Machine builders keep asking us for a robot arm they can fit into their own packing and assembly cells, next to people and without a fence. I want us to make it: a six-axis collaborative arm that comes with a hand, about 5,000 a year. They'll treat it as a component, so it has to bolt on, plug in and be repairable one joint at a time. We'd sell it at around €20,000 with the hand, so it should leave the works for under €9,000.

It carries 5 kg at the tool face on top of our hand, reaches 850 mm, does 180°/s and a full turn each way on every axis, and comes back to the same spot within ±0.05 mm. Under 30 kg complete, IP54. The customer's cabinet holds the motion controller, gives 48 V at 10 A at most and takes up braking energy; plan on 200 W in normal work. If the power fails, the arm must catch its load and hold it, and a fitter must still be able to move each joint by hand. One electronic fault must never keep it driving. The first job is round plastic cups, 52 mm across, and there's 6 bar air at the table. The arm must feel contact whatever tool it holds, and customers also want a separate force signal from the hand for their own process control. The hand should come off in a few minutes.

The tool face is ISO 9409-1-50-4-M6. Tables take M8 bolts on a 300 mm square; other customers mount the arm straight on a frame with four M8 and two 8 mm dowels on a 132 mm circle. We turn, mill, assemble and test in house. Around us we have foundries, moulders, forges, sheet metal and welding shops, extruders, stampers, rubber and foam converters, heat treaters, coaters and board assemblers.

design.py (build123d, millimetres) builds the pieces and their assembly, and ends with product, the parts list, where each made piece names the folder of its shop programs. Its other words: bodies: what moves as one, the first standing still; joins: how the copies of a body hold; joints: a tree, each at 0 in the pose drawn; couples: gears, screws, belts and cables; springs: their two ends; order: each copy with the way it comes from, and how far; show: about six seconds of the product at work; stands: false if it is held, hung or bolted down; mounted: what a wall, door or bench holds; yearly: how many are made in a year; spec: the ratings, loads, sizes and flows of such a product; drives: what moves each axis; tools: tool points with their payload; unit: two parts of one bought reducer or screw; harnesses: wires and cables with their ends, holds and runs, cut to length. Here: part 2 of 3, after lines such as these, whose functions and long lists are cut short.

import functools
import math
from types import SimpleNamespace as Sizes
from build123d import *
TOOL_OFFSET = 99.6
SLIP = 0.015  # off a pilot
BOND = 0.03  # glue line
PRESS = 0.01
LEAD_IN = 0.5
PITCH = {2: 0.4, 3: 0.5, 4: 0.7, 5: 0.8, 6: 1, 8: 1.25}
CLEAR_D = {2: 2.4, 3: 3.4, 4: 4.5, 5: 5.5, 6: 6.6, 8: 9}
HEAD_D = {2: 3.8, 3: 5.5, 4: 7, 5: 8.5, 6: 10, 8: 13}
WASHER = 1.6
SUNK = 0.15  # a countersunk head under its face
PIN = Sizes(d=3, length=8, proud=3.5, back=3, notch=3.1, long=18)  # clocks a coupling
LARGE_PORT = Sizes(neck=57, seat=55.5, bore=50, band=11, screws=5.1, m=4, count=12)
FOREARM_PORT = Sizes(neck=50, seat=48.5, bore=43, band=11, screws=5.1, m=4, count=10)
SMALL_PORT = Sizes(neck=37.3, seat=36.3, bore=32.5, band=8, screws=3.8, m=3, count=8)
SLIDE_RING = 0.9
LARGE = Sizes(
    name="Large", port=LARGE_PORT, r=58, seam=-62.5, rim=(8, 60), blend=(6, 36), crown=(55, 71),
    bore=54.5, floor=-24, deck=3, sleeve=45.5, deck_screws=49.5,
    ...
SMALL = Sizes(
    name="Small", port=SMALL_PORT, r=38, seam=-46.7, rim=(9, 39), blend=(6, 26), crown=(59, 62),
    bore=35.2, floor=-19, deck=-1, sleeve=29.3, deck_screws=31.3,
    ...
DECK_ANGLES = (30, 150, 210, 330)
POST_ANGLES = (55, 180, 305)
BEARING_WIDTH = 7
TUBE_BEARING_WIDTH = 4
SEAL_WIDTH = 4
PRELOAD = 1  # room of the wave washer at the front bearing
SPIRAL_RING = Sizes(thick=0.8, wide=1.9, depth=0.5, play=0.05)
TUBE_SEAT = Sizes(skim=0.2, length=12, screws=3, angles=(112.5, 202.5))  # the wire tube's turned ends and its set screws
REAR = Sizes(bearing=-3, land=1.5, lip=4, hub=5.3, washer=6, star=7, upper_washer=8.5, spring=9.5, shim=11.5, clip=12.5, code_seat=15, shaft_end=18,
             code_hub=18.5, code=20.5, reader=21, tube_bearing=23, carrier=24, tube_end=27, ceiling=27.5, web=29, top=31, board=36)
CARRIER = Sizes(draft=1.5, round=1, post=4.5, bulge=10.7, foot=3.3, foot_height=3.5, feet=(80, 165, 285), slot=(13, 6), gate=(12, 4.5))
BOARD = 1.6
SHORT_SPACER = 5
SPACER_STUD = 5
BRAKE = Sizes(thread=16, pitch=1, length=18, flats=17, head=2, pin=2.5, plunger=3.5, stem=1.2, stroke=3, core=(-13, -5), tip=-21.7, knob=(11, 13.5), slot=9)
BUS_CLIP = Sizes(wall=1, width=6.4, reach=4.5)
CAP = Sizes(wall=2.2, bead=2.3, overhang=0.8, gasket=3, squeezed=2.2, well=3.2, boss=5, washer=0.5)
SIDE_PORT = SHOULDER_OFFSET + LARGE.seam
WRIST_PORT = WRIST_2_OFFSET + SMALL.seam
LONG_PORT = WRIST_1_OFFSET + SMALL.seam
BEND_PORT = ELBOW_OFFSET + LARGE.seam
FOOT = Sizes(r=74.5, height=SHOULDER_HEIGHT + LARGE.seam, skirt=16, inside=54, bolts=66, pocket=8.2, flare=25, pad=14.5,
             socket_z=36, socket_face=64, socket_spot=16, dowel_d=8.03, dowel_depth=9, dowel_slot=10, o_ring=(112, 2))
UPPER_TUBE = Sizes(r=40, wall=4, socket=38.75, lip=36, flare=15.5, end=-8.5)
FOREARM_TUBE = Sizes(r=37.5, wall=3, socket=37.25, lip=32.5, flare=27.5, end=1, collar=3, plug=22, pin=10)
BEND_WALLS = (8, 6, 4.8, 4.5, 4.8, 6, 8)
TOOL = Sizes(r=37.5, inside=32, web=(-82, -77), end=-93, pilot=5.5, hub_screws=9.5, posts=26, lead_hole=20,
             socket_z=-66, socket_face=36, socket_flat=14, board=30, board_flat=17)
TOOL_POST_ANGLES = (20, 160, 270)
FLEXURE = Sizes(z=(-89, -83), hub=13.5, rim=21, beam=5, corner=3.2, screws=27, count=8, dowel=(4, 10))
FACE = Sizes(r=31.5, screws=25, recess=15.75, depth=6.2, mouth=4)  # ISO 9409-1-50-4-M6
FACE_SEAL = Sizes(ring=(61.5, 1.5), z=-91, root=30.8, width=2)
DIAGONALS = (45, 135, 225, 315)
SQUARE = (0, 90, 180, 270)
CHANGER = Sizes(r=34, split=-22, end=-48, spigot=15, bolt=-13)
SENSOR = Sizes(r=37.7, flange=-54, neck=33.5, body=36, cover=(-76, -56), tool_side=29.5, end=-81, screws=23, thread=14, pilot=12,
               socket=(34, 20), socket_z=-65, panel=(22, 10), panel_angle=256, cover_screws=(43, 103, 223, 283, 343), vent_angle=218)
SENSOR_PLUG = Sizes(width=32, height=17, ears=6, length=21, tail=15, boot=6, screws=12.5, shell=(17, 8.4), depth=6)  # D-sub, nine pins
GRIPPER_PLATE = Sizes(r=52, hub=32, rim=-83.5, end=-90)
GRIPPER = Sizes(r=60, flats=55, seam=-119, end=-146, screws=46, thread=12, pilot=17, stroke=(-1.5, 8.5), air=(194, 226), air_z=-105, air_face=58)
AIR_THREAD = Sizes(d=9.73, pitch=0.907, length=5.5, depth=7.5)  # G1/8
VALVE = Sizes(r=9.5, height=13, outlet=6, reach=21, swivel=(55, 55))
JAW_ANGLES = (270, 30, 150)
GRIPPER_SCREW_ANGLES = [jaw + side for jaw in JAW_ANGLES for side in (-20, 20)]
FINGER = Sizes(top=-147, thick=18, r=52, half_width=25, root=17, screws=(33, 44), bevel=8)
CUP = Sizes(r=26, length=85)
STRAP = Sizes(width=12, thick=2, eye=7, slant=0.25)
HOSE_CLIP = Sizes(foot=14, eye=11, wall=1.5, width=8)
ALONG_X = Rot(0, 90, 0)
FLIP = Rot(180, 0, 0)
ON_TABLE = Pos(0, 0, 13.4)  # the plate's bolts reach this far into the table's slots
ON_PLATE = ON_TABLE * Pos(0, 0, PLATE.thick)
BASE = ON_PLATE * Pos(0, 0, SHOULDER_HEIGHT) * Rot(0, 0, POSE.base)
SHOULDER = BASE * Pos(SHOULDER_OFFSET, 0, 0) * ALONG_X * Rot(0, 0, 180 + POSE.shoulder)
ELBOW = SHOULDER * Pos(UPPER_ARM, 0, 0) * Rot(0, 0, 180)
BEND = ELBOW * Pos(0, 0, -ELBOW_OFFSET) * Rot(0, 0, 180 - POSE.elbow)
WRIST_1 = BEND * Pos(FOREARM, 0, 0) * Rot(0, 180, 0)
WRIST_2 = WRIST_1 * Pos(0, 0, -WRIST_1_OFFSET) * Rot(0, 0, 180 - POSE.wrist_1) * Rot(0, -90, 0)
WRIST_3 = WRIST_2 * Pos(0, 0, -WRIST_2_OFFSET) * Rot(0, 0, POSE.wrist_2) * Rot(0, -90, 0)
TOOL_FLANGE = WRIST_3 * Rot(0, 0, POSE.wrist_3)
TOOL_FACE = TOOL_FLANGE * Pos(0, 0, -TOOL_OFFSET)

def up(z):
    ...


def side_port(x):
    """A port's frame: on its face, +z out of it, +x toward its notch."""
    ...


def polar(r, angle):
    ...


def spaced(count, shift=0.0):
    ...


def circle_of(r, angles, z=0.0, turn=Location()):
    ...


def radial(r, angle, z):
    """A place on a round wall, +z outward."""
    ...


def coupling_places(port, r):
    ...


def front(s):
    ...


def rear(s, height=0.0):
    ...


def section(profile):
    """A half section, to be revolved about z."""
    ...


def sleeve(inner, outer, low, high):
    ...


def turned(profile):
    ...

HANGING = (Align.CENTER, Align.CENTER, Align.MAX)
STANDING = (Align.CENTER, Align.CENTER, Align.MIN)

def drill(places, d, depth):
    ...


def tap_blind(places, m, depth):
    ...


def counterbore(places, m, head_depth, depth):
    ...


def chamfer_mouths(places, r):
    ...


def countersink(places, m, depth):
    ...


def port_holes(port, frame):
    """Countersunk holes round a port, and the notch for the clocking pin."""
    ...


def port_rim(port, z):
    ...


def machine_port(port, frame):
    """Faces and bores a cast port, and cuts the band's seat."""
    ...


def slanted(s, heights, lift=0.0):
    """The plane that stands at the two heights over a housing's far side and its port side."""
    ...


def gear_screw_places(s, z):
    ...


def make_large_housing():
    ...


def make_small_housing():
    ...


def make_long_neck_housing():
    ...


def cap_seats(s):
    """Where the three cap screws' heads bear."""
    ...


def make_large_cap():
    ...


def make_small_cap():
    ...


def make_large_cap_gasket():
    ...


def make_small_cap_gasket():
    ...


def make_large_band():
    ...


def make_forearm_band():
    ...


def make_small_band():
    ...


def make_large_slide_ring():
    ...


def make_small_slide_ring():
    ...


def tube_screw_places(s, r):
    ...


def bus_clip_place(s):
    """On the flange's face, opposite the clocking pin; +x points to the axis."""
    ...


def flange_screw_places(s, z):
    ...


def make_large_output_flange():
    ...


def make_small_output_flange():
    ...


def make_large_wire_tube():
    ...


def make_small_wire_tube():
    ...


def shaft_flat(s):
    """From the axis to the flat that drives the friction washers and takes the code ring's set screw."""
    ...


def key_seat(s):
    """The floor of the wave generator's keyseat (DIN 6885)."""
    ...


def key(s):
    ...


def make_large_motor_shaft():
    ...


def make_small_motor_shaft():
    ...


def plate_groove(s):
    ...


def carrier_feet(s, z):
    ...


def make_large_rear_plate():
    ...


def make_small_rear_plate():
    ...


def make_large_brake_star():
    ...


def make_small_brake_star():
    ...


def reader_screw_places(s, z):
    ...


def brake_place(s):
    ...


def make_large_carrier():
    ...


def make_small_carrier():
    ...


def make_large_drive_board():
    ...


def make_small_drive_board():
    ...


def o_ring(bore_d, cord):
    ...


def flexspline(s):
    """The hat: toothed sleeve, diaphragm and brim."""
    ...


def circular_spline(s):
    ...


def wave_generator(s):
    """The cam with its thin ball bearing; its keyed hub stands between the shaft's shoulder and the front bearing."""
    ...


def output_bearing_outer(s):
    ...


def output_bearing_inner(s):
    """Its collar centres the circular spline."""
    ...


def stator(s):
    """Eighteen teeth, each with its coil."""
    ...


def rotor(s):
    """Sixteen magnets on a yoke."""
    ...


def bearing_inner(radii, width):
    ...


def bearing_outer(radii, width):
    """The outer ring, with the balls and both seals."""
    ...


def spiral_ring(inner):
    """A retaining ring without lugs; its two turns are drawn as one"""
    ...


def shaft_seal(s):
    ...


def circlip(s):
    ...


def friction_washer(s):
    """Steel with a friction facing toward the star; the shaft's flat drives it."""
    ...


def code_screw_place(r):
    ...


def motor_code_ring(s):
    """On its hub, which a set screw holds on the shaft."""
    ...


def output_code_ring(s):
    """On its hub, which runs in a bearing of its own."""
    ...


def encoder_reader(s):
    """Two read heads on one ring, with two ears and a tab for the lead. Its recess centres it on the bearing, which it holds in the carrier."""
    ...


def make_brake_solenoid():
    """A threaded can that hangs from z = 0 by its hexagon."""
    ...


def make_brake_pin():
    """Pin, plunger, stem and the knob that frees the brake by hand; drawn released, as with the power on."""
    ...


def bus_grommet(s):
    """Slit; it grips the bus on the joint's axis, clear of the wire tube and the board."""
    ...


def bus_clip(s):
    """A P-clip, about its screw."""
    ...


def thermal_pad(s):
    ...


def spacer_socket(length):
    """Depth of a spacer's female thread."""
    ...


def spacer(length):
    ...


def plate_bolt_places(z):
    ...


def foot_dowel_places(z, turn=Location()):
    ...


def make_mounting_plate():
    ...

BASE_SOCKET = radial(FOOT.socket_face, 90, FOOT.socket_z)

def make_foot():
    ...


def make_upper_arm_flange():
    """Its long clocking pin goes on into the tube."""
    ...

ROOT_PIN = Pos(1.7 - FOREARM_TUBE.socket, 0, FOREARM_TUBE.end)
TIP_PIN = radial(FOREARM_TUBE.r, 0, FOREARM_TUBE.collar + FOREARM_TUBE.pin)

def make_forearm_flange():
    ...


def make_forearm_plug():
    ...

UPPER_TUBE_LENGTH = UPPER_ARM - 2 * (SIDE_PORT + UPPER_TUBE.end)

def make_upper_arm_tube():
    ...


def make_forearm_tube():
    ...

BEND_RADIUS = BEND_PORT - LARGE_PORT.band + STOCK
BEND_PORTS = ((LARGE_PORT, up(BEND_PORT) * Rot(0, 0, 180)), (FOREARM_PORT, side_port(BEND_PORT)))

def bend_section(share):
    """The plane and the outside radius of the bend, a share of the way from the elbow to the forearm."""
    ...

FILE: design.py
def bend_body(walls, past):
    """The quarter turn from the elbow's output to the forearm, less walls, with straight ends that run past the port faces."""
    rounds = []
    for k, wall in enumerate(walls):
        plane, r = bend_section(k / (len(walls) - 1))
        with BuildSketch(plane) as sketch:
            Circle(r - wall)
        rounds.append(sketch.sketch)
    with BuildPart() as body:
        loft(rounds)
        extrude(rounds[0], BEND_PORT - BEND_RADIUS + past, dir=(0, 0, 1))
        extrude(rounds[-1], BEND_PORT - BEND_RADIUS + past, dir=(1, 0, 0))
    return body.part


def make_elbow_bend():
    with BuildPart() as part:
        add(bend_body([0] * len(BEND_WALLS), 1))
        add(bend_body(BEND_WALLS, 2), mode=Mode.SUBTRACT)
        for port, frame in BEND_PORTS:
            machine_port(port, frame)
            port_holes(port, frame)
    return part.part


# ---------------------------------------------------------------- tool flange with its force sensor
def tool_housing_profile():
    low, high = TOOL.web
    rim = port_rim(SMALL_PORT, SMALL.seam)
    return [(TOOL.inside, TOOL.end, 0.7), (TOOL.r, TOOL.end, 2.5), (TOOL.r, rim[0][1]), *rim, (TOOL.inside, rim[-1][1]),
            (TOOL.inside, high), (TOOL.pilot, high), (TOOL.pilot, low, 0.3), (TOOL.inside, low)]


TOOL_SOCKET = radial(TOOL.socket_face, 90, TOOL.socket_z)


def hub_dowel_places(z):
    return circle_of(TOOL.hub_screws, SQUARE[::2], z)


def make_tool_housing():
    low, high = TOOL.web
    with BuildPart() as part:
        revolve(section(tool_housing_profile()), Axis.Z)
        port_holes(SMALL_PORT, up(SMALL.seam))
        drill(circle_of(TOOL.hub_screws, DIAGONALS, high), CLEAR_D[4], high - low)
        drill(hub_dowel_places(high), FLEXURE.dowel[0] + PRESS, high - low)
        drill(circle_of(TOOL.posts, TOOL_POST_ANGLES, high), 3, high - low)
        drill([Pos(0, TOOL.lead_hole, high)], 10, high - low)
        with Locations(TOOL_SOCKET):
            Box(TOOL.socket_flat, 40, 5, align=STANDING, mode=Mode.SUBTRACT)
        drill([TOOL_SOCKET], 8, 6)  # M8 x 0.5
    return part.part


def flexure_profile():
    low, high = FLEXURE.z
    return [(3, low), (FACE.r, low, 0.3), (FACE.r, high, 0.3), (FLEXURE.hub - 0.5, high), (FLEXURE.hub - 0.5, TOOL.web[0]),
            (TOOL.pilot - SLIP, TOOL.web[0]), (TOOL.pilot - SLIP, TOOL.web[0] + 2, LEAD_IN), (3, TOOL.web[0] + 2)]


def flexure_windows():
    """Four windows, which leave the four measuring beams."""
    with BuildSketch(Plane.XY.offset(FLEXURE.z[0])) as sketch:
        Circle(FLEXURE.rim)
        Circle(FLEXURE.hub, mode=Mode.SUBTRACT)
        for angle in SQUARE[:2]:
            Rectangle(2 * FACE.r, FLEXURE.beam, rotation=angle, mode=Mode.SUBTRACT)
        fillet(sketch.vertices(), FLEXURE.corner)
    return sketch.sketch


def flexure_screw_places(z):
    return circle_of(FLEXURE.screws, spaced(FLEXURE.count, 0.5), z)


FACE_DOWEL = Pos(0, -FLEXURE.screws, FLEXURE.z[0])  # clocks the tool plate to the flexure


def make_flexure():
    low, high = FLEXURE.z
    with BuildPart() as part:
        revolve(section(flexure_profile()), Axis.Z)
        extrude(flexure_windows(), high - low, mode=Mode.SUBTRACT)
        drill(circle_of(TOOL.hub_screws, DIAGONALS, TOOL.web[0]), 4, TOOL.web[0] - low)
        drill(hub_dowel_places(TOOL.web[0]), FLEXURE.dowel[0] - 2 * PRESS, TOOL.web[0] - low)
        drill([FACE_DOWEL * up(high - low)], PIN.d + 2 * SLIP, high - low)
        countersink(flexure_screw_places(high), 3, high - low)
    return part.part


def tool_plate_profile():
    face, top = -TOOL_OFFSET, FLEXURE.z[0]
    return [(FACE.recess, face, LEAD_IN), (FACE.r, face, 1), (FACE.r, top, 0.3), (FLEXURE.rim, top), (FLEXURE.rim, top - 0.5), (0, top - 0.5),
            (0, face + FACE.depth), (FACE.recess, face + FACE.depth)]


def tool_plate_groove():
    return FACE_SEAL.root, FACE_SEAL.z - FACE_SEAL.width / 2, FACE_SEAL.z + FACE_SEAL.width / 2


def make_tool_plate():
    root, low, high = tool_plate_groove()
    with BuildPart() as part:
        revolve(section(tool_plate_profile()), Axis.Z)
        revolve(section(sleeve(root, TOOL.inside, low, high)), Axis.Z, mode=Mode.SUBTRACT)
        drill(circle_of(FACE.screws, DIAGONALS, -TOOL_OFFSET, FLIP), 6, TOOL_OFFSET + FLEXURE.z[0])
        drill(circle_of(FACE.screws, (90,), -TOOL_OFFSET, FLIP), 6, FACE.depth)
        chamfer_mouths(circle_of(FACE.screws, DIAGONALS, -TOOL_OFFSET, FLIP), FACE.mouth)
        chamfer_mouths(circle_of(FACE.screws, (90,), -TOOL_OFFSET, FLIP), 3 + LEAD_IN)
        tap_blind(flexure_screw_places(FLEXURE.z[0]), 3, 7)
        drill([FACE_DOWEL], PIN.d - 2 * PRESS, PIN.length - PIN.proud + 1)
    return part.part


def make_tool_board():
    with BuildPart() as part:
        with BuildSketch():
            Circle(TOOL.board)
            with Locations((0, TOOL.board_flat + TOOL.board)):
                Rectangle(2 * TOOL.board, 2 * TOOL.board, mode=Mode.SUBTRACT)
        extrude(amount=BOARD)
        drill(circle_of(TOOL.posts, TOOL_POST_ANGLES, BOARD), 3.2, BOARD)
    return part.part


def panel_socket(thread_d, neck, across_flats, nose_d, nose):
    """A round socket, its hexagon on z = 0."""
    with BuildPart() as part:
        with BuildSketch():
            RegularPolygon(across_flats / 2, 6, major_radius=False)
        extrude(amount=nose / 4)
        revolve(section([(0, -neck), (thread_d / 2, -neck), (thread_d / 2, 0), (nose_d / 2, nose / 4), (nose_d / 2, nose, 0.4), (0.38 * nose_d, nose), (0.38 * nose_d, nose - 1), (0, nose - 1)]), Axis.Z)
        drill(circle_of(nose_d / 4, spaced(7), nose - 1) + [up(nose - 1)], nose_d / 10, 4)
    return part.part


# ---------------------------------------------------------------- tool: changer, sensor, gripper
CROSS_BOLT = Pos(0, 0, CHANGER.bolt) * ALONG_X


def make_changer_head():
    with BuildPart() as part:
        revolve(section([(0, 4), (FACE.recess - SLIP, 4, LEAD_IN), (FACE.recess - SLIP, 0), (CHANGER.r, 0, 1.5), (CHANGER.r, CHANGER.split, 1.5),
                         (CHANGER.spigot, CHANGER.split, 1), (CHANGER.spigot, -4), (0, -4)]), Axis.Z)
        counterbore(circle_of(FACE.screws, DIAGONALS, CHANGER.split, FLIP), 6, 10, -CHANGER.split)
        with Locations(polar(FACE.screws, 90)):
            Cylinder(3 - SLIP, 5, align=STANDING)  # the face's dowel
        drill([CROSS_BOLT * up(40)], 8, 80)
    return part.part


def make_changer_adapter():
    with BuildPart() as part:
        revolve(section([(0, -5), (CHANGER.spigot - SLIP, -5, 1), (CHANGER.spigot - SLIP, CHANGER.split), (FACE.r, CHANGER.split, 1), (FACE.r, -35), (FACE.r - 1, -36),
                         (FACE.r, -37), (FACE.r, CHANGER.end, 1), (0, CHANGER.end)]), Axis.Z)
        counterbore(circle_of(SENSOR.screws, SQUARE, CHANGER.split), 5, 18, CHANGER.split - CHANGER.end)
        drill([CROSS_BOLT * up(40)], 8, 80)
    return part.part


def make_changer_bolt():
    """The locking bolt with its folded lever."""
    with BuildPart() as part:
        revolve(section([(0, -CHANGER.r), (4, -CHANGER.r), (4, 47, 2), (0, 47)]), Axis.Z)
        with BuildSketch(Plane.XY.offset(-CHANGER.r)):
            with Locations((0, -6)):
                RectangleRounded(20, 34, 3)
        extrude(amount=-6)
    return part.part


SENSOR_SOCKET = radial(SENSOR.r, 180, SENSOR.socket_z) * Rot(0, 0, 90)
SENSOR_VENT = radial(SENSOR.body - 0.5, SENSOR.vent_angle, SENSOR.cover[1] - 5)
SENSOR_COVER_SEATS = [radial(SENSOR.body - 0.3, a, SENSOR.cover[0] + 5) for a in SENSOR.cover_screws]


def jack_screw_places(z):
    return circle_of(SENSOR_PLUG.screws, (0, 180), z)


def make_force_sensor():
    """Mounting flange, neck, covered measuring body with its socket block and status panel, and the stepped tool side."""
    top, end, (low, high) = CHANGER.end, SENSOR.end, SENSOR.cover
    panel = radial(SENSOR.body + 0.8, SENSOR.panel_angle, high - 6) * Rot(0, 0, 90)
    with BuildPart() as part:
        revolve(section([(0, top), (SENSOR.r, top, 1), (SENSOR.r, SENSOR.flange, 0.5), (SENSOR.neck, SENSOR.flange), (SENSOR.neck, high), (SENSOR.body, high, 0.5),
                         (SENSOR.body, low, 1), (SENSOR.neck, low), (SENSOR.neck, low - 2, 0.5), (SENSOR.tool_side, low - 2), (SENSOR.tool_side, end),
                         (SENSOR.pilot - SLIP, end), (SENSOR.pilot - SLIP, end - 3, LEAD_IN), (0, end - 3)]), Axis.Z)
        with BuildSketch(SENSOR_SOCKET):
            RectangleRounded(*SENSOR.socket, 2)
        extrude(amount=-10)
        with BuildSketch(SENSOR_SOCKET):
            RectangleRounded(*(side + 0.4 for side in SENSOR_PLUG.shell), 2.5)
        extrude(amount=-SENSOR_PLUG.depth - 0.5, mode=Mode.SUBTRACT)
        with BuildSketch(panel):
            RectangleRounded(*SENSOR.panel, 1.5)
        extrude(amount=-4)
        with BuildSketch(panel * Pos(0, 9, 0)):  # the window of its status lights
            SlotOverall(SENSOR.panel[0] - 2, 3.5)
        extrude(amount=-3, mode=Mode.SUBTRACT)
        drill([seat * up(1) for seat in SENSOR_COVER_SEATS], 6.5, 1)
        drill([SENSOR_VENT * up(1)], 8.6, 1)
        drill(SENSOR_COVER_SEATS + [SENSOR_SOCKET * p for p in jack_screw_places(0)], 3, 7.5)
        drill([SENSOR_VENT], 5, 6)
        drill(circle_of(SENSOR.screws, SQUARE, top) + circle_of(SENSOR.screws, SQUARE, end, FLIP), 5, SENSOR.thread)
    return part.part


def make_sensor_plug():
    """The hood with its two ears, the shell that enters the socket, and the cable's boot."""
    p = SENSOR_PLUG
    with BuildPart() as part:
        with BuildSketch():
            RectangleRounded(p.width, p.height, 2)
        extrude(amount=p.ears)
        for z, width in ((p.ears, 2 * p.screws - HEAD_D[3] - 0.5), (p.length, p.tail)):
            with BuildSketch(Plane.XY.offset(z)):
                RectangleRounded(width, p.height, 2)
        loft()
        revolve(section([(0, p.length), (4.5, p.length), (3.2, p.length + p.boot), (0, p.length + p.boot)]), Axis.Z)
        with BuildSketch():
            RectangleRounded(*p.shell, 2.3)
        extrude(amount=-p.depth)
        drill(jack_screw_places(p.ears), CLEAR_D[3], p.ears)
    return part.part


def make_sensor_vent():
    with BuildPart() as part:
        with BuildSketch():
            RegularPolygon(3.5, 6, major_radius=False, rotation=30)
        extrude(amount=3)
        revolve(section([(0, -4.5), (2.5, -4.5, 0.5), (2.5, 0), (3, 0), (3, 4.5, 0.5), (0, 4.5)]), Axis.Z)
    return part.part


def gripper_plate_profile():
    top, p = SENSOR.end, GRIPPER_PLATE
    return [(SENSOR.pilot, p.end - 2, 0.3), (GRIPPER.pilot - SLIP, p.end - 2, LEAD_IN), (GRIPPER.pilot - SLIP, p.end), (p.r, p.end, 0.5), (p.r, p.rim, 0.5),
            (p.hub, p.rim), (p.hub, top, 0.5), (SENSOR.pilot, top, LEAD_IN)]


def gripper_screw_places(z):
    return circle_of(GRIPPER.screws, GRIPPER_SCREW_ANGLES, z)


def make_gripper_plate():
    thick = SENSOR.end - GRIPPER_PLATE.end
    with BuildPart() as part:
        revolve(section(gripper_plate_profile()), Axis.Z)
        counterbore(circle_of(SENSOR.screws, SQUARE, GRIPPER_PLATE.end, FLIP), 5, 5.5, thick)
        drill(gripper_screw_places(GRIPPER_PLATE.rim), CLEAR_D[6], thick)
    return part.part


def jaw_section(play, x):
    """The tee of a base jaw, across its guide at x."""
    with BuildSketch(Plane.YZ.offset(x)) as sketch:
        with Locations((0, FINGER.top + 9.5)):
            Rectangle(18 + 2 * play, 19 + 2 * play)
        with Locations((0, FINGER.top + 12)):
            Rectangle(25 + 2 * play, 8 + 2 * play)
    return sketch.sketch


JAW_LUG = Pos(30, 0, FINGER.top + 19)  # the wedge hook
AIR_PORTS = [radial(GRIPPER.air_face, a, GRIPPER.air_z) * Rot(0, 0, swivel) for a, swivel in zip(GRIPPER.air, VALVE.swivel)]
FITTING_MOUTH = up(VALVE.height - VALVE.outlet - 0.3) * Rot(0, -90, 0) * up(VALVE.reach)
BRACKETS = [radial(GRIPPER.flats, a, GRIPPER.air_z) for a in JAW_ANGLES]


def bracket_screw_places(z):
    return [Pos(x, -6, z) for x in (-4, 4)]


BRACKET_THREADS = [bracket * p for bracket in BRACKETS for p in bracket_screw_places(0)]


def make_gripper_body():
    top, end, (shut, wide) = GRIPPER_PLATE.end, GRIPPER.end, GRIPPER.stroke
    with BuildPart() as part:
        revolve(section([(0, top - 3), (GRIPPER.pilot, top - 3), (GRIPPER.pilot, top), (GRIPPER.r, top, 2),
                         (GRIPPER.r, GRIPPER.seam + 0.5), (GRIPPER.r - 0.5, GRIPPER.seam), (GRIPPER.r, GRIPPER.seam - 0.5), (GRIPPER.r, end, 3), (0, end)]), Axis.Z)
        for angle in JAW_ANGLES:
            way = Rot(0, 0, angle)
            with Locations(way * Pos(GRIPPER.flats + 10, 0, top)):
                Box(20, 80, top - end, align=HANGING, mode=Mode.SUBTRACT)
            extrude(way * jaw_section(0.04, 18), GRIPPER.r, mode=Mode.SUBTRACT)
            with Locations(way * JAW_LUG * Pos((shut + wide) / 2, 0, 0)):
                Box(10 + wide - shut, 10.2, 6.2, align=STANDING, mode=Mode.SUBTRACT)
            drill([radial(GRIPPER.flats, angle, GRIPPER.seam - 6) * Pos(0, y, 0) for y in (-11, 11)], 3, 4)  # grease holes of the guide
        drill(gripper_screw_places(top), 6, GRIPPER.thread)
        with Locations(*[Rot(0, 0, a) * Pos(GRIPPER.air_face + 5, 0, top) for a in GRIPPER.air]):  # a flat for each valve
            Box(10, 40, top - GRIPPER.seam - 2, align=HANGING, mode=Mode.SUBTRACT)
        drill(AIR_PORTS, AIR_THREAD.d, AIR_THREAD.depth)
        drill(BRACKET_THREADS, 3, 7)
    return part.part


def make_gripper_jaw():
    with BuildPart() as part:
        extrude(jaw_section(0, 27), GRIPPER.flats - 27)
        with Locations(JAW_LUG):
            Box(10, 10, 6, align=STANDING)
        drill([Pos(x, 0, FINGER.top) * FLIP for x in FINGER.screws], 5, 11)
    return part.part


def make_switch_bracket():
    """The gripper's holder for a proximity switch."""
    with BuildPart() as part:
        with BuildSketch():
            RectangleRounded(19, 23, 2)
        extrude(amount=6)
        counterbore(bracket_screw_places(6), 3, 3, 6)
        drill([Pos(0, 5.5, 6)], 6.5, 4)
    return part.part


def make_air_fitting():
    """A flow control valve's swivel ring, with its push-in outlet and release collar."""
    with BuildPart() as part:
        revolve(section([(0, 0), (VALVE.r, 0, 0.5), (VALVE.r, VALVE.height, 1.5), (0, VALVE.height)]), Axis.Z)
        with Locations(FITTING_MOUTH):
            add(turned([(0, -VALVE.reach), (VALVE.outlet, -VALVE.reach), (VALVE.outlet, -3, 0.8), (4, -3), (4, -1.5), (5.5, -1.5), (5.5, 0, 0.4), (0, 0)]))
        drill([up(VALVE.height)], AIR_THREAD.d + 0.1, VALVE.height)
    return part.part


def make_throttle_bolt():
    """The valve's hollow bolt, with the slotted needle in its head."""
    r, head = AIR_THREAD.d / 2, VALVE.height + 3
    with BuildPart() as part:
        with BuildSketch(Plane.XY.offset(VALVE.height)):
            RegularPolygon(6, 6, major_radius=False)
        extrude(amount=head - VALVE.height)
        revolve(section([(0, -AIR_THREAD.length), (r, -AIR_THREAD.length, 0.6), (r, head), (3, head), (3, head + 1.5, 0.4), (0, head + 1.5)]), Axis.Z)
        with Locations(up(head + 1.5)):
            Box(7, 1, 1.2, align=HANGING, mode=Mode.SUBTRACT)
    return part.part


def finger_outline():
    with BuildSketch(Plane.XY.offset(FINGER.top)) as sketch:
        Circle(FINGER.r)
        Circle(CUP.r, mode=Mode.SUBTRACT)
        with Locations((FINGER.root + FINGER.r / 2, 0)):
            Rectangle(FINGER.r, 2 * FINGER.half_width, mode=Mode.INTERSECT)
        fillet(sketch.vertices(), 1.5)
    return sketch.sketch


def finger_screw_places(depth):
    return [Pos(x, 0, FINGER.top - depth) * FLIP for x in FINGER.screws]


def make_finger():
    with BuildPart() as part:
        extrude(finger_outline(), -FINGER.thick)
        end = FINGER.top - FINGER.thick
        revolve(section([(FINGER.r - FINGER.bevel, end), (FINGER.r + 1, end), (FINGER.r + 1, end + FINGER.bevel + 1)]), Axis.Z, mode=Mode.SUBTRACT)
        counterbore(finger_screw_places(FINGER.thick), 5, 10, FINGER.thick)
    return part.part


def make_cup():
    return turned([(0, 0), (CUP.r, 0, 1), (CUP.r, -CUP.length), (CUP.r - 3, -CUP.length), (CUP.r - 3, -4), (0, -4)])


def strap_eye(tube):
    return Pos(tube.r + STRAP.thick + STRAP.eye, 0, 0)


def strap(tube):
    """Hook-and-loop tape, once round the tube and once round the hoses."""
    with BuildPart() as part:
        with BuildSketch():
            Circle(tube.r + STRAP.thick)
            with Locations(strap_eye(tube)):
                Circle(STRAP.eye + STRAP.thick - 0.5)
                Circle(STRAP.eye, mode=Mode.SUBTRACT)
            Circle(tube.r - BOND, mode=Mode.SUBTRACT)
        extrude(amount=STRAP.width / 2, both=True)
    return part.part


CLIP_EYE = up(HOSE_CLIP.eye) * Rot(0, -90, 0)


def hose_clip(seat, host):
    """A ring on a foot, whose adhesive foam takes the shape of its host."""
    with BuildPart() as part:
        Box(HOSE_CLIP.foot, HOSE_CLIP.foot, 2 * (HOSE_CLIP.eye - STRAP.eye - 1))
        fillet(part.edges().filter_by(Axis.Z), 3)
        with Locations(CLIP_EYE):
            Cylinder(STRAP.eye + HOSE_CLIP.wall, HOSE_CLIP.width)
            Cylinder(STRAP.eye, HOSE_CLIP.width, mode=Mode.SUBTRACT)
        add(seat.inverse() * host, mode=Mode.SUBTRACT)
    return seat * part.part


# ---------------------------------------------------------------- standard parts
def screw(head, m, length, across_flats):
    """A screw from its head's profile, top first, with a hexagon socket."""
    top = head[0][1]
    with BuildPart() as part:
        revolve(section([(0, top), *head, (m / 2, -length, 0.1 * m), (0, -length)]), Axis.Z)
        with BuildSketch(Plane.XY.offset(top)):
            RegularPolygon(across_flats / 2, 6, major_radius=False)
        extrude(amount=-0.45 * m, mode=Mode.SUBTRACT)
    return part.part


@functools.cache
def cap_screw(m, length):
    return screw([(HEAD_D[m] / 2, m, 0.1 * m), (HEAD_D[m] / 2, 0), (m / 2, 0)], m, length, {2: 1.5, 3: 2.5, 4: 3, 5: 4, 6: 5, 8: 6}[m])


@functools.cache
def countersunk_screw(m, length):
    return screw([(1.12 * m, 0), (m / 2, -0.62 * m)], m, length, {3: 2, 4: 2.5}[m])


def make_button_screw():
    return screw([(1.3, 1.65), (2.2, 1.1), (2.85, 0.25), (2.85, 0), (1.5, 0)], 3, 6, 2)


def set_screw(m, length):
    return screw([(m / 2, 0)], m, length, {2: 0.9, 3: 1.5}[m])


def dowel(d, length):
    return turned([(0, 0), (d / 2, 0, 0.3), (d / 2, length, 0.3), (0, length)])


# ---------------------------------------------------------------- where the copies stand
def joint(index, name, size, frame, output):
    """A module: its housing's frame, and the frame of the port in which its output flange sits."""
    return Sizes(index=index, nth=index % 3, name=name, size=size, frame=frame, output=output, flange=output * up(-size.seam), rear=frame * up(rear(size)))


JOINTS = [joint(0, "base", LARGE, BASE, ON_PLATE * up(FOOT.height)),
          joint(1, "shoulder", LARGE, SHOULDER, BASE * side_port(SIDE_PORT)),
          joint(2, "elbow", LARGE, ELBOW, BEND * BEND_PORTS[0][1]),
          joint(3, "wrist 1", SMALL, WRIST_1, WRIST_2 * side_port(LONG_PORT)),
          joint(4, "wrist 2", SMALL, WRIST_2, WRIST_3 * side_port(WRIST_PORT)),
          joint(5, "wrist 3", SMALL, WRIST_3, TOOL_FLANGE * up(SMALL.seam))]
TABLE_BOLTS = [ON_PLATE * p for p in plate_bolt_places(0)]
FOOT_BOLTS = [ON_PLATE * p for p in circle_of(FOOT.bolts, DIAGONALS, FOOT.pad)]
UPPER_ARM_ENDS = [SHOULDER * side_port(SIDE_PORT), ELBOW * side_port(SIDE_PORT)]
FOREARM_ROOT = BEND * side_port(BEND_PORT)
FOREARM_TIP = WRIST_1 * side_port(WRIST_PORT)
LARGE_COUPLINGS = [j.output for j in JOINTS[:3]] + UPPER_ARM_ENDS
SMALL_COUPLINGS = [j.output for j in JOINTS[3:]] + [FOREARM_TIP]
COUPLINGS = [(LARGE_PORT, f) for f in LARGE_COUPLINGS] + [(FOREARM_PORT, FOREARM_ROOT)] + [(SMALL_PORT, f) for f in SMALL_COUPLINGS]
BRAKES = [j.rear * brake_place(j.size) for j in JOINTS]
CAP_SEATS = [j.frame * seat for j in JOINTS for seat in cap_seats(j.size)]
CAP_POSTS = [post for j in JOINTS for post in j.size.cap_posts]
JAWS = [TOOL_FACE * Rot(0, 0, a) for a in JAW_ANGLES]
FOREARM_STRAP = BEND * side_port(185) * Rot(0, 0, 90)
UPPER_ARM_STRAP = SHOULDER * side_port(255) * Rot(0, 0, 115)
BEND_PLANE, BEND_OUTSIDE = bend_section(0.45)
ELBOW_CLIP = BEND * BEND_PLANE.location * radial(BEND_OUTSIDE, 195, 0) * Rot(0, 0, -50)
ARM_CLIP = UPPER_ARM_ENDS[0] * radial(UPPER_TUBE.r, 110, 85) * Rot(0, 0, -55)
BASE_CLIP = BASE * radial(LARGE.r, -95, 0) * Rot(0, 0, -55)


def copies(piece, places):
    return [place * piece for place in places]


def fitted(s, piece, places=(Location(),)):
    """A piece at its places in each of the three modules of one size."""
    return [j.frame * place * piece for j in JOINTS if j.size is s for place in places]


def on_output(s, piece, places=(Location(),)):
    """The same for what is clocked with the output."""
    return [j.flange * place * piece for j in JOINTS if j.size is s for place in places]


def levels(s, *heights):
    return [up(rear(s, h)) for h in heights]


def bearing_places(s):
    return [up(s.gear_face - BEARING_WIDTH), up(rear(s, REAR.bearing))]


def post_places(height):
    return [j.rear * p for j in JOINTS for p in circle_of(j.size.posts, POST_ANGLES, height)]


def cap_post_places(length):
    return [place for place, post in zip(post_places(REAR.board + BOARD), CAP_POSTS) if post == length]


def coupling_screw_places(m):
    return [frame * p for port, frame in COUPLINGS if port.m == m for p in coupling_places(port, port.seat - SUNK)]


def flange_screw_seats(s):
    return flange_screw_places(s, s.seam - s.port.band + s.port.m + 0.3)


def clocking_pins(length, couplings):
    return copies(dowel(PIN.d, length), [f * radial(port.bore + PIN.proud - length, 0, -PIN.back) for port, f in couplings])


def spline_o_ring_places(s):
    sunk = 0.4 * s.front_o_ring[1]
    return [up(s.gear_face + sunk), up(s.gear_face + s.spline_width - sunk)]


def brake_shim(s):
    return turned(sleeve(s.brake_seat + 0.05, s.facing, 0, REAR.clip - REAR.shim))


def brake_wave_spring(s):
    return turned(sleeve(s.brake_seat + 0.3, s.spring, 0, REAR.shim - REAR.spring))


def preload_spring(s):
    return turned(sleeve(s.bearing[1] - 2.4, s.bearing[1] - 0.1, 0, PRELOAD))


if __name__ == "__main__":
    assembly = Compound(children=[
        ON_TABLE * make_mounting_plate(),  # Mounting plate-1
        ON_PLATE * make_foot(),  # Foot-1
        ON_PLATE * up(0.4 * FOOT.o_ring[1]) * o_ring(*FOOT.o_ring),  # Foot O ring-1
        ON_PLATE * BASE_SOCKET * panel_socket(20, 12, 25, 23, 22),  # Base socket-1
        *copies(dowel(8, 16), [ON_TABLE * p for p in foot_dowel_places(1)]),  # Foot dowel
        *copies(turned(sleeve(4.2, 8, 0, WASHER)), TABLE_BOLTS + FOOT_BOLTS),  # Washer M8
        *copies(cap_screw(8, 25), [p * up(WASHER) for p in TABLE_BOLTS]),  # Table bolt
        *copies(cap_screw(8, 25), [p * up(WASHER) for p in FOOT_BOLTS]),  # Foot bolt

        *fitted(LARGE, make_large_housing()),  # Large housing
        *fitted(LARGE, make_large_cap()),  # Large cap
        *fitted(LARGE, make_large_cap_gasket(), [slanted(LARGE, LARGE.rim).location]),  # Large cap gasket
        *on_output(LARGE, make_large_output_flange()),  # Large output flange
        *on_output(LARGE, make_large_wire_tube()),  # Large wire tube
        *on_output(LARGE, make_large_slide_ring(), [up(front(LARGE) - SLIDE_RING)]),  # Large slide ring
        *on_output(LARGE, cap_screw(4, 25), flange_screw_seats(LARGE)),  # Large flange screw
        *on_output(LARGE, circular_spline(LARGE)),  # Large circular spline
        *on_output(LARGE, output_bearing_inner(LARGE)),  # Large output bearing inner ring
        *on_output(LARGE, o_ring(*LARGE.front_o_ring), spline_o_ring_places(LARGE)),  # Large flange O ring
        *on_output(LARGE, bus_clip(LARGE), [bus_clip_place(LARGE)]),  # Large bus clip
        *fitted(LARGE, output_bearing_outer(LARGE)),  # Large output bearing outer ring
        *fitted(LARGE, flexspline(LARGE)),  # Large flexspline
        *fitted(LARGE, o_ring(*LARGE.rear_o_ring), [up(LARGE.gear_seat - 0.4 * LARGE.rear_o_ring[1])]),  # Large housing O ring
        *fitted(LARGE, cap_screw(4, 30), gear_screw_places(LARGE, LARGE.gear_seat - LARGE.gear_grip)),  # Large gear screw
        *fitted(LARGE, wave_generator(LARGE)),  # Large wave generator
        *fitted(LARGE, key(LARGE), [key_seat(LARGE)]),  # Large key
        *fitted(LARGE, make_large_motor_shaft()),  # Large motor shaft
        *fitted(LARGE, shaft_seal(LARGE), [up(LARGE.gear_seat - 1)]),  # Large shaft seal
        *fitted(LARGE, stator(LARGE)),  # Large stator
        *fitted(LARGE, rotor(LARGE)),  # Large rotor
        *fitted(LARGE, bearing_inner(LARGE.bearing, BEARING_WIDTH), bearing_places(LARGE)),  # Large shaft bearing inner ring
        *fitted(LARGE, bearing_outer(LARGE.bearing, BEARING_WIDTH), bearing_places(LARGE)),  # Large shaft bearing outer ring
        *on_output(LARGE, preload_spring(LARGE), [up(LARGE.gear_face - BEARING_WIDTH - PRELOAD)]),  # Large preload washer
        *fitted(LARGE, spiral_ring(LARGE.bearing[0] - SPIRAL_RING.depth), levels(LARGE, REAR.lip)),  # Large shaft retaining ring
        *fitted(LARGE, spiral_ring(plate_groove(LARGE)[0] - SPIRAL_RING.wide), levels(LARGE, REAR.bearing - SPIRAL_RING.thick)),  # Large bore retaining ring
        *fitted(LARGE, make_large_rear_plate()),  # Large rear plate
        *fitted(LARGE, friction_washer(LARGE), levels(LARGE, REAR.washer, REAR.upper_washer)),  # Large brake washer
        *fitted(LARGE, make_large_brake_star(), levels(LARGE, REAR.star)),  # Large brake star
        *fitted(LARGE, brake_wave_spring(LARGE), levels(LARGE, REAR.spring)),  # Large brake wave washer
        *fitted(LARGE, brake_shim(LARGE), levels(LARGE, REAR.shim)),  # Large brake shim
        *fitted(LARGE, circlip(LARGE), [up(rear(LARGE, REAR.clip)) * Rot(0, 0, 180)]),  # Large circlip
        *fitted(LARGE, motor_code_ring(LARGE), levels(LARGE, 0)),  # Large motor encoder ring
        *fitted(LARGE, output_code_ring(LARGE), levels(LARGE, 0)),  # Large output encoder ring
        *fitted(LARGE, bearing_inner(LARGE.tube_bearing, TUBE_BEARING_WIDTH), levels(LARGE, REAR.tube_bearing)),  # Large tube bearing inner ring
        *fitted(LARGE, bearing_outer(LARGE.tube_bearing, TUBE_BEARING_WIDTH), levels(LARGE, REAR.tube_bearing)),  # Large tube bearing outer ring
        *fitted(LARGE, encoder_reader(LARGE), levels(LARGE, 0)),  # Large encoder reader
        *fitted(LARGE, make_large_carrier(), levels(LARGE, 0)),  # Large carrier
        *fitted(LARGE, bus_grommet(LARGE), levels(LARGE, 0)),  # Large bus grommet
        *fitted(LARGE, thermal_pad(LARGE), [Pos(*LARGE.pad[:2], rear(LARGE, REAR.top))]),  # Large thermal pad
        *fitted(LARGE, make_large_drive_board(), levels(LARGE, REAR.board)),  # Large drive board

        *copies(make_small_housing(), [WRIST_1, WRIST_3]),  # Small housing
        WRIST_2 * make_long_neck_housing(),  # Long neck housing-1
        *fitted(SMALL, make_small_cap()),  # Small cap
        *fitted(SMALL, make_small_cap_gasket(), [slanted(SMALL, SMALL.rim).location]),  # Small cap gasket
        *on_output(SMALL, make_small_output_flange()),  # Small output flange
        *on_output(SMALL, make_small_wire_tube()),  # Small wire tube
        *on_output(SMALL, make_small_slide_ring(), [up(front(SMALL) - SLIDE_RING)]),  # Small slide ring
        *on_output(SMALL, cap_screw(3, 16), flange_screw_seats(SMALL)),  # Small flange screw
        *on_output(SMALL, circular_spline(SMALL)),  # Small circular spline
        *on_output(SMALL, output_bearing_inner(SMALL)),  # Small output bearing inner ring
        *on_output(SMALL, o_ring(*SMALL.front_o_ring), spline_o_ring_places(SMALL)),  # Small flange O ring
        *on_output(SMALL, bus_clip(SMALL), [bus_clip_place(SMALL)]),  # Small bus clip
        *fitted(SMALL, output_bearing_outer(SMALL)),  # Small output bearing outer ring
        *fitted(SMALL, flexspline(SMALL)),  # Small flexspline
        *fitted(SMALL, o_ring(*SMALL.rear_o_ring), [up(SMALL.gear_seat - 0.4 * SMALL.rear_o_ring[1])]),  # Small housing O ring
        *fitted(SMALL, cap_screw(3, 20), gear_screw_places(SMALL, SMALL.gear_seat - SMALL.gear_grip)),  # Small gear screw
        *fitted(SMALL, wave_generator(SMALL)),  # Small wave generator
        *fitted(SMALL, key(SMALL), [key_seat(SMALL)]),  # Small key
        *fitted(SMALL, make_small_motor_shaft()),  # Small motor shaft
        *fitted(SMALL, shaft_seal(SMALL), [up(SMALL.gear_seat - 1)]),  # Small shaft seal
        *fitted(SMALL, stator(SMALL)),  # Small stator
        *fitted(SMALL, rotor(SMALL)),  # Small rotor
        *fitted(SMALL, bearing_inner(SMALL.bearing, BEARING_WIDTH), bearing_places(SMALL)),  # Small shaft bearing inner ring
        *fitted(SMALL, bearing_outer(SMALL.bearing, BEARING_WIDTH), bearing_places(SMALL)),  # Small shaft bearing outer ring
        *on_output(SMALL, preload_spring(SMALL), [up(SMALL.gear_face - BEARING_WIDTH - PRELOAD)]),  # Small preload washer
        *fitted(SMALL, spiral_ring(SMALL.bearing[0] - SPIRAL_RING.depth), levels(SMALL, REAR.lip)),  # Small shaft retaining ring

        *fitted(SMALL, spiral_ring(plate_groove(SMALL)[0] - SPIRAL_RING.wide), levels(SMALL, REAR.bearing - SPIRAL_RING.thick)),  # Small bore retaining ring
        *fitted(SMALL, make_small_rear_plate()),  # Small rear plate
        *fitted(SMALL, friction_washer(SMALL), levels(SMALL, REAR.washer, REAR.upper_washer)),  # Small brake washer
        *fitted(SMALL, make_small_brake_star(), levels(SMALL, REAR.star)),  # Small brake star
        *fitted(SMALL, brake_wave_spring(SMALL), levels(SMALL, REAR.spring)),  # Small brake wave washer
        *fitted(SMALL, brake_shim(SMALL), levels(SMALL, REAR.shim)),  # Small brake shim
        *fitted(SMALL, circlip(SMALL), [up(rear(SMALL, REAR.clip)) * Rot(0, 0, 180)]),  # Small circlip
        *fitted(SMALL, motor_code_ring(SMALL), levels(SMALL, 0)),  # Small motor encoder ring
        *fitted(SMALL, output_code_ring(SMALL), levels(SMALL, 0)),  # Small output encoder ring
        *fitted(SMALL, bearing_inner(SMALL.tube_bearing, TUBE_BEARING_WIDTH), levels(SMALL, REAR.tube_bearing)),  # Small tube bearing inner ring
        *fitted(SMALL, bearing_outer(SMALL.tube_bearing, TUBE_BEARING_WIDTH), levels(SMALL, REAR.tube_bearing)),  # Small tube bearing outer ring
        *fitted(SMALL, encoder_reader(SMALL), levels(SMALL, 0)),  # Small encoder reader
        *fitted(SMALL, make_small_carrier(), levels(SMALL, 0)),  # Small carrier
        *fitted(SMALL, bus_grommet(SMALL), levels(SMALL, 0)),  # Small bus grommet
        *fitted(SMALL, thermal_pad(SMALL), [Pos(*SMALL.pad[:2], rear(SMALL, REAR.top))]),  # Small thermal pad
        *fitted(SMALL, make_small_drive_board(), levels(SMALL, REAR.board)),  # Small drive board

        *copies(cap_screw(3, 12), [j.rear * p for j in JOINTS for p in circle_of(j.size.deck_screws, DECK_ANGLES)]),  # Rear plate screw
        *copies(make_brake_solenoid(), BRAKES),  # Brake solenoid
        *copies(make_brake_pin(), BRAKES),  # Brake pin
        *copies(turned(sleeve(1.5, 1.8, 0, -BRAKE.core[1])), [b * up(BRAKE.core[1]) for b in BRAKES]),  # Brake spring
        *copies(cap_screw(2, 10), [j.rear * p for j in JOINTS for p in reader_screw_places(j.size, REAR.top)]),  # Reader screw
        *copies(cap_screw(3, 8), [j.rear * p for j in JOINTS for p in carrier_feet(j.size, CARRIER.foot_height)]),  # Carrier screw
        *copies(set_screw(2, 4), [j.rear * code_screw_place(shaft_flat(j.size) + 4) for j in JOINTS]),  # Code ring screw
        *copies(set_screw(3, 10), [j.flange * p for j in JOINTS for p in tube_screw_places(j.size, j.size.tube[1] - TUBE_SEAT.skim + 10)]),  # Wire tube screw
        *copies(cap_screw(3, 6), [j.flange * bus_clip_place(j.size) * up(BUS_CLIP.wall) for j in JOINTS]),  # Bus clip screw
        *copies(spacer(SHORT_SPACER), post_places(REAR.top) + [TOOL_FLANGE * p for p in circle_of(TOOL.posts, TOOL_POST_ANGLES, TOOL.web[1])]),  # Board spacer
        *copies(spacer(5), cap_post_places(5)),  # Cap spacer 5
        *copies(spacer(10), cap_post_places(10)),  # Cap spacer 10
        *copies(spacer(15), cap_post_places(15)),  # Cap spacer 15
        *copies(turned(sleeve(1.5, 3, 0, CAP.washer)), CAP_SEATS),  # Cap washer
        *copies(make_button_screw(), [seat * up(CAP.washer) for seat in CAP_SEATS]),  # Cap screw

        *copies(make_upper_arm_flange(), UPPER_ARM_ENDS),  # Upper arm flange
        UPPER_ARM_ENDS[0] * up(UPPER_TUBE.end) * make_upper_arm_tube(),  # Upper arm tube-1
        BEND * make_elbow_bend(),  # Elbow bend-1
        FOREARM_ROOT * make_forearm_flange(),  # Forearm flange-1
        FOREARM_ROOT * up(FOREARM_TUBE.end) * make_forearm_tube(),  # Forearm tube-1
        FOREARM_TIP * make_forearm_plug(),  # Forearm plug-1
        *copies(make_large_band(), LARGE_COUPLINGS),  # Large band
        FOREARM_ROOT * make_forearm_band(),  # Forearm band-1
        *copies(make_small_band(), SMALL_COUPLINGS),  # Small band
        *copies(countersunk_screw(4, 12), coupling_screw_places(4)),  # Coupling screw M4
        *copies(countersunk_screw(3, 8), coupling_screw_places(3)),  # Coupling screw M3
        *clocking_pins(PIN.length, COUPLINGS[:3] + COUPLINGS[5:]),  # Clocking pin
        *clocking_pins(PIN.long, COUPLINGS[3:5]),  # Long clocking pin
        *copies(dowel(PIN.d, PIN.length), [FOREARM_ROOT * ROOT_PIN * up(PIN.proud - PIN.length), FOREARM_TIP * TIP_PIN * up(-PIN.length)]),  # Forearm pin

        TOOL_FLANGE * make_tool_housing(),  # Tool housing-1
        TOOL_FLANGE * make_flexure(),  # Flexure-1
        TOOL_FLANGE * up(FLEXURE.z[1]) * turned(sleeve(FLEXURE.hub + 1, FLEXURE.rim, 0, 0.3)),  # Strain gauge foil-1
        TOOL_FLANGE * make_tool_plate(),  # Tool plate-1
        TOOL_FLANGE * up(FACE_SEAL.z) * o_ring(*FACE_SEAL.ring),  # Tool O ring-1
        TOOL_FLANGE * up(TOOL.web[1] + SHORT_SPACER) * make_tool_board(),  # Tool board-1
        TOOL_FLANGE * TOOL_SOCKET * panel_socket(8, 5, 10, 8, 9),  # Tool socket-1
        *copies(countersunk_screw(3, 12), [TOOL_FLANGE * p for p in flexure_screw_places(FLEXURE.z[1] - SUNK)]),  # Flexure rim screw
        *copies(cap_screw(4, 12), [TOOL_FLANGE * p for p in circle_of(TOOL.hub_screws, DIAGONALS, TOOL.web[1])]),  # Flexure hub screw
        *copies(dowel(*FLEXURE.dowel), [TOOL_FLANGE * p for p in hub_dowel_places(TOOL.web[1] - FLEXURE.dowel[1] - 0.5)]),  # Flexure dowel
        TOOL_FLANGE * FACE_DOWEL * up(PIN.proud - PIN.length) * dowel(PIN.d, PIN.length),  # Tool plate dowel-1
        *copies(cap_screw(3, 5), [TOOL_FLANGE * p for p in circle_of(TOOL.posts, TOOL_POST_ANGLES, TOOL.web[1] + SHORT_SPACER + BOARD)]),  # Tool board screw

        TOOL_FACE * make_changer_head(),  # Changer head-1
        TOOL_FACE * make_changer_adapter(),  # Changer adapter-1
        TOOL_FACE * CROSS_BOLT * make_changer_bolt(),  # Changer bolt-1
        TOOL_FACE * make_force_sensor(),  # Force sensor-1
        TOOL_FACE * SENSOR_VENT * make_sensor_vent(),  # Sensor vent-1
        *copies(make_button_screw(), [TOOL_FACE * p for p in SENSOR_COVER_SEATS]),  # Sensor cover screw
        TOOL_FACE * SENSOR_SOCKET * make_sensor_plug(),  # Sensor plug-1
        *copies(cap_screw(3, 12), [TOOL_FACE * SENSOR_SOCKET * p for p in jack_screw_places(SENSOR_PLUG.ears)]),  # Plug screw
        TOOL_FACE * make_gripper_plate(),  # Gripper plate-1
        TOOL_FACE * make_gripper_body(),  # Gripper body-1
        *copies(make_gripper_jaw(), JAWS),  # Gripper jaw
        *copies(make_switch_bracket(), [TOOL_FACE * p for p in BRACKETS]),  # Gripper bracket
        *copies(cap_screw(3, 8), [TOOL_FACE * p * up(3) for p in BRACKET_THREADS]),  # Bracket screw
        *copies(make_air_fitting(), [TOOL_FACE * p for p in AIR_PORTS]),  # Air fitting
        *copies(make_throttle_bolt(), [TOOL_FACE * p for p in AIR_PORTS]),  # Throttle bolt
        *copies(make_finger(), JAWS),  # Finger
        *copies(cap_screw(6, 20), [TOOL_FACE * p for p in circle_of(FACE.screws, DIAGONALS, CHANGER.split + 10, FLIP)]),  # Changer screw
        *copies(cap_screw(5, 16), [TOOL_FACE * p for p in circle_of(SENSOR.screws, SQUARE, CHANGER.split - 18) + circle_of(SENSOR.screws, SQUARE, GRIPPER_PLATE.end + 5.5, FLIP)]),  # Sensor screw
        *copies(cap_screw(6, 16), [TOOL_FACE * p for p in gripper_screw_places(GRIPPER_PLATE.rim)]),  # Gripper screw
        *copies(cap_screw(5, 16), [jaw * p for jaw in JAWS for p in finger_screw_places(FINGER.thick - 10)]),  # Finger screw
        TOOL_FACE * up(GRIPPER.end) * make_cup(),  # Cup-1
        FOREARM_STRAP * strap(FOREARM_TUBE),  # Forearm strap-1
        UPPER_ARM_STRAP * strap(UPPER_TUBE),  # Upper arm strap-1
        hose_clip(ELBOW_CLIP, BEND * bend_body([-BOND] * len(BEND_WALLS), 1)),  # Elbow clip-1
        hose_clip(ARM_CLIP, UPPER_ARM_ENDS[0] * turned(sleeve(0, UPPER_TUBE.r + BOND, 0, UPPER_TUBE_LENGTH))),  # Arm clip-1
        hose_clip(BASE_CLIP, BASE * turned(sleeve(0, LARGE.r + BOND, LARGE.seam, -LARGE.seam))),  # Base clip-1
    ])


# ---------------------------------------------------------------- the product's lists
def at(frame, x=0.0, y=0.0, z=0.0):
    return [round(v, 4) for v in (frame * Pos(x, y, z)).position]


def toward(frame, x=0.0, y=0.0, z=0.0):
    return [round(v, 7) for v in (frame * Pos(x, y, z)).position - frame.position]


def named(piece, count=1, group=0):
    """The names of one group of a piece's copies."""
    return [f"{piece}-{group * count + k + 1}" for k in range(count)]


def own(j, piece, count=1):
    """A module's copies of a piece that comes in two sizes."""
    return named(f"{j.size.name} {piece}", count, j.nth)


def one(j, piece):
    return own(j, piece)[0]


def shared(j, piece, count=1):
    """A module's copies of a piece that all six have alike."""
    return named(piece, count, j.index)


def cap_spacers(j):
    return [f"Cap spacer {length}-{CAP_POSTS[:k + 1].count(length)}" for k, length in enumerate(CAP_POSTS) if k // 3 == j.index]


HOUSINGS = [*named("Large housing", 3), "Small housing-1", "Long neck housing-1", "Small housing-2"]
LINKS = ["foot", "shoulder link", "upper arm", "forearm", "wrist 1 link", "wrist 2 link", "tool link"]
BANDS = [*named("Large band", 5), "Forearm band-1", *named("Small band", 4)]
SPIGOTS = [*named("Large output flange", 3), *named("Upper arm flange", 2), "Forearm flange-1", *named("Small output flange", 3), "Forearm plug-1"]
CLOCKING_PINS = [*named("Clocking pin", 3), *named("Long clocking pin", 2), *named("Clocking pin", 8)[3:]]
COUPLING_LINKS = [LINKS[k] for k in (0, 1, 3, 2, 2, 3, 4, 5, 6, 3)]
GREY, BLUE, BRIGHT, BLACK = "#77736f paint", "#a9cfe0 plastic", "aluminium", "black anodised"
ALLOY, STRONG, CAST = "aluminium 6061-T6", "aluminium 7075-T6", "aluminium A380"
# Rated: the motor's rated torque x 101 x 0.8, or the gear's limit on average torque (140 and 14 Nm) if that is less.
# Peak: the controller's limit. It also limits the arm's power to the supply's, so rated torque and top speed don't come together.
# Brake: two facings (friction 0.3 to 0.45) under the wave washer slip at 200 to 300 Nm and at 36 to 54 Nm of the joint,
# above the arm's load (140 and 22 Nm) and under the gear's momentary limit (369 and 70 Nm).
RATINGS = {
    "Large": Sizes(gear=25, rated=140, peak=150, amps=10, motor="frameless servo motor 85 x 20, 48 V 500 W, 1.75 Nm rated, 2.3 Nm at 13 A peak",
                   bearing="ball bearing 6806-2RS 30x42x7", tube_bearing="ball bearing 6705-2RS 25x32x4", gear_screw="M4x30", flange_screw="M4x25",
                   spring="3 turns of 0.4, free height 3.5, 200 N at 2", preload=80,
                   grams=dict(flexspline=125, spline=175, cam=160, outer=430, inner=390, stator=600, rotor=180, reader=12)),
    "Small": Sizes(gear=14, rated=14, peak=28, amps=1.3, motor="frameless servo motor 54 x 11.5, 48 V 65 W, 0.2 Nm rated, 0.42 Nm at 2.6 A peak",
                   bearing="BEARING 6804", tube_bearing="ball bearing 6702-2RS 15x21x4", gear_screw="M3x20", flange_screw="M3x16",
                   spring="3 turns of 0.2, free height 3.3, 55 N at 2", preload=40,
                   grams=dict(flexspline=48, spline=40, cam=26, outer=130, inner=125, stator=165, rotor=32, reader=7))}


def made(name, material, finish):
    return {name: {"folder": name.lower().replace(" ", "_"), "material": material, "finish": finish}}


def unit(name, finish="steel", material="steel", **more):
    return {"bought": name, "finish": finish, "material": material, **more}


def threads(places, m, depth, male=False, pitch=None):
    return [{"male": male, "d": m, "pitch": pitch or PITCH[m], "from": at(p), "to": at(p, z=-depth)} for p in places]


def o_ring_unit(size):
    return unit("ORING {}x{}".format(*size), "black rubber", "rubber NBR")


def spacer_unit(length):
    return unit(f"hexagon spacer M3 x {length}, male-female", "zinc steel", threads=threads([up(0)], 3, SPACER_STUD, True) + threads([up(length)], 3, spacer_socket(length)))


def module_pieces(s):
    n, rating, m = s.name, RATINGS[s.name], s.port.m
    grams = rating.grams
    gear = f"strain wave reducer unit SHG-{rating.gear}-100-2SH, hat type, aligned on its sealed crossed rollers"
    encoder = f"dual absolute magnetic ring encoder {2 * s.code[1]} mm, 20 bit, 3.3 V"
    return {
        **made(f"{n} cap", "PC-ABS", BLUE), **made(f"{n} cap gasket", "foam", "dark grey foam"),
        **made(f"{n} band", "rubber EPDM", "black rubber"), **made(f"{n} slide ring", "acetal (POM)", "light grey plastic"),
        **made(f"{n} output flange", STRONG, BRIGHT), **made(f"{n} wire tube", ALLOY, BRIGHT),
        **made(f"{n} motor shaft", "alloy steel 42CrMo4", "steel"), **made(f"{n} rear plate", ALLOY, BRIGHT),
        **made(f"{n} brake star", "steel C45", "blackened steel"), **made(f"{n} carrier", CAST, BRIGHT),
        **made(f"{n} drive board", "FR4", "green plastic"),
        f"{n} flexspline": unit(gear, grams=grams["flexspline"]),
        f"{n} circular spline": unit(gear, grams=grams["spline"]),
        f"{n} wave generator": unit(gear, grams=grams["cam"]),
        f"{n} output bearing outer ring": unit(gear, grams=grams["outer"]),
        f"{n} output bearing inner ring": unit(gear, grams=grams["inner"], threads=threads(flange_screw_places(s, s.gear_face + s.spline_width), m, 3 * m)),
        f"{n} stator": unit(rating.motor, "copper", grams=grams["stator"]),
        f"{n} rotor": unit(rating.motor, grams=grams["rotor"]),
        f"{n} shaft bearing inner ring": unit(rating.bearing),
        f"{n} shaft bearing outer ring": unit(rating.bearing),
        f"{n} tube bearing inner ring": unit(rating.tube_bearing),
        f"{n} tube bearing outer ring": unit(rating.tube_bearing),
        f"{n} shaft retaining ring": unit(f"spiral retaining ring for a {2 * s.bearing[0]} mm shaft", material="spring steel", flexible=True),
        f"{n} bore retaining ring": unit(f"spiral retaining ring for a {2 * s.bearing[1]} mm bore", material="spring steel", flexible=True),
        f"{n} shaft seal": unit(f"shaft seal {2 * s.seal[0]:g}x{2 * s.seal[1]}x{SEAL_WIDTH}", "black rubber", "rubber NBR"),
        f"{n} flange O ring": o_ring_unit(s.front_o_ring),
        f"{n} housing O ring": o_ring_unit(s.rear_o_ring),
        f"{n} gear screw": {"bought": f"ISO4762 {rating.gear_screw}"},
        f"{n} flange screw": {"bought": f"ISO4762 {rating.flange_screw}"},
        f"{n} preload washer": unit(f"wave washer for a {2 * s.bearing[1]} mm bearing, free height 2, {rating.preload} N at {PRELOAD}", material="spring steel"),
        f"{n} brake wave washer": unit(f"nested wave washer for a {2 * s.brake_seat} mm shaft, {rating.spring}", material="spring steel"),
        f"{n} brake washer": unit(f"friction washer {2 * s.brake_seat}x{2 * s.facing:g}x1, dry organic facing on hard steel, D bore"),
        f"{n} brake shim": unit(f"shim washer DIN 988 {2 * s.brake_seat}x{2 * s.facing:g}x1"),
        f"{n} bus grommet": unit(f"slit grommet for a {2 * s.tube[0] + 1:g} mm hole, grips {2 * s.bundle:g} mm", "black rubber", "rubber EPDM"),
        f"{n} bus clip": unit(f"nylon P-clip {2 * s.bundle:g} mm, for M3", "white plastic", "PA6"),
        f"{n} circlip": unit(f"circlip DIN 471 {2 * s.brake_seat}x{s.clip.width}", "blackened steel", "spring steel", flexible=True),
        f"{n} key": unit("parallel key DIN 6885 A {0}x{0}x{1}".format(*s.key)),
        f"{n} motor encoder ring": unit(f"motor ring of the {encoder}", "blackened steel", threads=threads([code_screw_place(s.code[1])], 2, s.code[1] - s.brake_seat + 0.5)),
        f"{n} output encoder ring": unit(f"output ring of the {encoder}", "blackened steel"),
        f"{n} encoder reader": unit(f"reader of the {encoder}", "green plastic", "FR4", grams=grams["reader"], threads=threads(reader_screw_places(s, REAR.carrier), 2, 3)),
        f"{n} thermal pad": unit("self-adhesive thermal gap pad {} x {} x 6".format(*s.pad[2:]), "grey rubber", "silicone"),
    }


# The board gives the solenoid 48 V for 0.1 s (1160 ampere-turns, 2.4 N across the open gap, against 0.5 N of spring), then holds it at 1 W.
SOLENOID = "tubular locking solenoid 16 x 20, 72 ohms, 2 W holding, 48 V pull-in, 3 mm stroke, hardened 5 mm pin, release knob, spring-extended (free length 11)"
TOOL_CHANGER = "manual tool changer, ISO 9409-1-50-4-M6"
CENTRIC_GRIPPER = "pneumatic three-jaw gripper cylinder, size 100, 6 bar, 10 mm a jaw"
FLOW_VALVE = "one-way flow control valve G1/8, swivelling, push-in for 6 mm hose"
PIECES = {
    **made("Mounting plate", ALLOY, BRIGHT), **made("Foot", ALLOY, BRIGHT),
    **made("Large housing", CAST, GREY), **made("Small housing", CAST, GREY), **made("Long neck housing", CAST, GREY),
    **module_pieces(LARGE), **module_pieces(SMALL),
    **made("Upper arm flange", ALLOY, BRIGHT), **made("Upper arm tube", "aluminium 6063-T6", BRIGHT),
    **made("Elbow bend", "aluminium A356", GREY), **made("Forearm band", "rubber EPDM", "black rubber"),
    **made("Forearm flange", ALLOY, BRIGHT), **made("Forearm tube", "aluminium 6063-T6", BRIGHT), **made("Forearm plug", ALLOY, BRIGHT),
    **made("Tool housing", ALLOY, BRIGHT), **made("Flexure", STRONG, BRIGHT), **made("Tool plate", STRONG, BRIGHT),
    **made("Tool board", "FR4", "green plastic"), **made("Gripper plate", ALLOY, BLACK), **made("Finger", ALLOY, BLACK),
    "Foot O ring": o_ring_unit(FOOT.o_ring), "Tool O ring": o_ring_unit(FACE_SEAL.ring),
    "Base socket": unit("M23 panel socket, 8 pins, 48 V 20 A", "chrome", "brass", grams=60, threads=threads([up(0)], 20, 12, True, 1.5)),
    "Tool socket": unit("M8 panel socket, 8 pins, 24 V 1.5 A", "chrome", "brass", grams=5, threads=threads([up(0)], 8, 5, True, 0.5)),
    "Brake solenoid": unit(SOLENOID, grams=23, threads=threads([up(0)], BRAKE.thread, BRAKE.length, True, BRAKE.pitch)),
    "Brake pin": unit(SOLENOID, grams=5),
    "Brake spring": unit(SOLENOID, material="spring steel", grams=0.1),
    "Wire tube screw": unit("set screw M3x10 with a nylon tip", "blackened steel", threads=threads([up(0)], 3, 10, True)),
    "Cap washer": unit("nylon sealing washer 3x6x0.5", "grey plastic", "PA6"),
    "Strain gauge foil": unit("strain gauge foil, six full bridges of 1000 ohms, matched to aluminium", "#c8852c plastic", "PET", grams=1),
    "Board spacer": spacer_unit(SHORT_SPACER),
    **{f"Cap spacer {length}": spacer_unit(length) for length in sorted(set(CAP_POSTS))},
    "Changer head": unit(TOOL_CHANGER, "#1f4c8f paint", "aluminium", grams=170),
    "Changer adapter": unit(TOOL_CHANGER, BLACK, "aluminium", grams=220),
    "Changer bolt": unit(TOOL_CHANGER, "blackened steel", grams=50),
    "Force sensor": unit("six-axis force and torque sensor 75 x 33, 130 N, 10 Nm", "#303234 paint", "aluminium", grams=255,
                         threads=threads(circle_of(SENSOR.screws, SQUARE, CHANGER.end) + circle_of(SENSOR.screws, SQUARE, SENSOR.end, FLIP), 5, SENSOR.thread)
                         + threads(SENSOR_COVER_SEATS + [SENSOR_SOCKET * p for p in jack_screw_places(0)], 3, 7.5) + threads([SENSOR_VENT], 5, 6)),
    "Sensor vent": unit("pressure equalising vent M5", "chrome", "brass", threads=threads([up(0)], 5, 4.5, True)),
    "Sensor plug": unit("D-sub plug, 9 pins, in its hood", "#5c6264 plastic", "ABS", grams=14),
    "Sensor cover screw": {"bought": "ISO7380 M3x6", "finish": "zinc steel"}, "Plug screw": {"bought": "ISO4762 M3x12", "finish": "zinc steel"},
    "Gripper screw": {"bought": "ISO4762 M6x16", "finish": "zinc steel"},
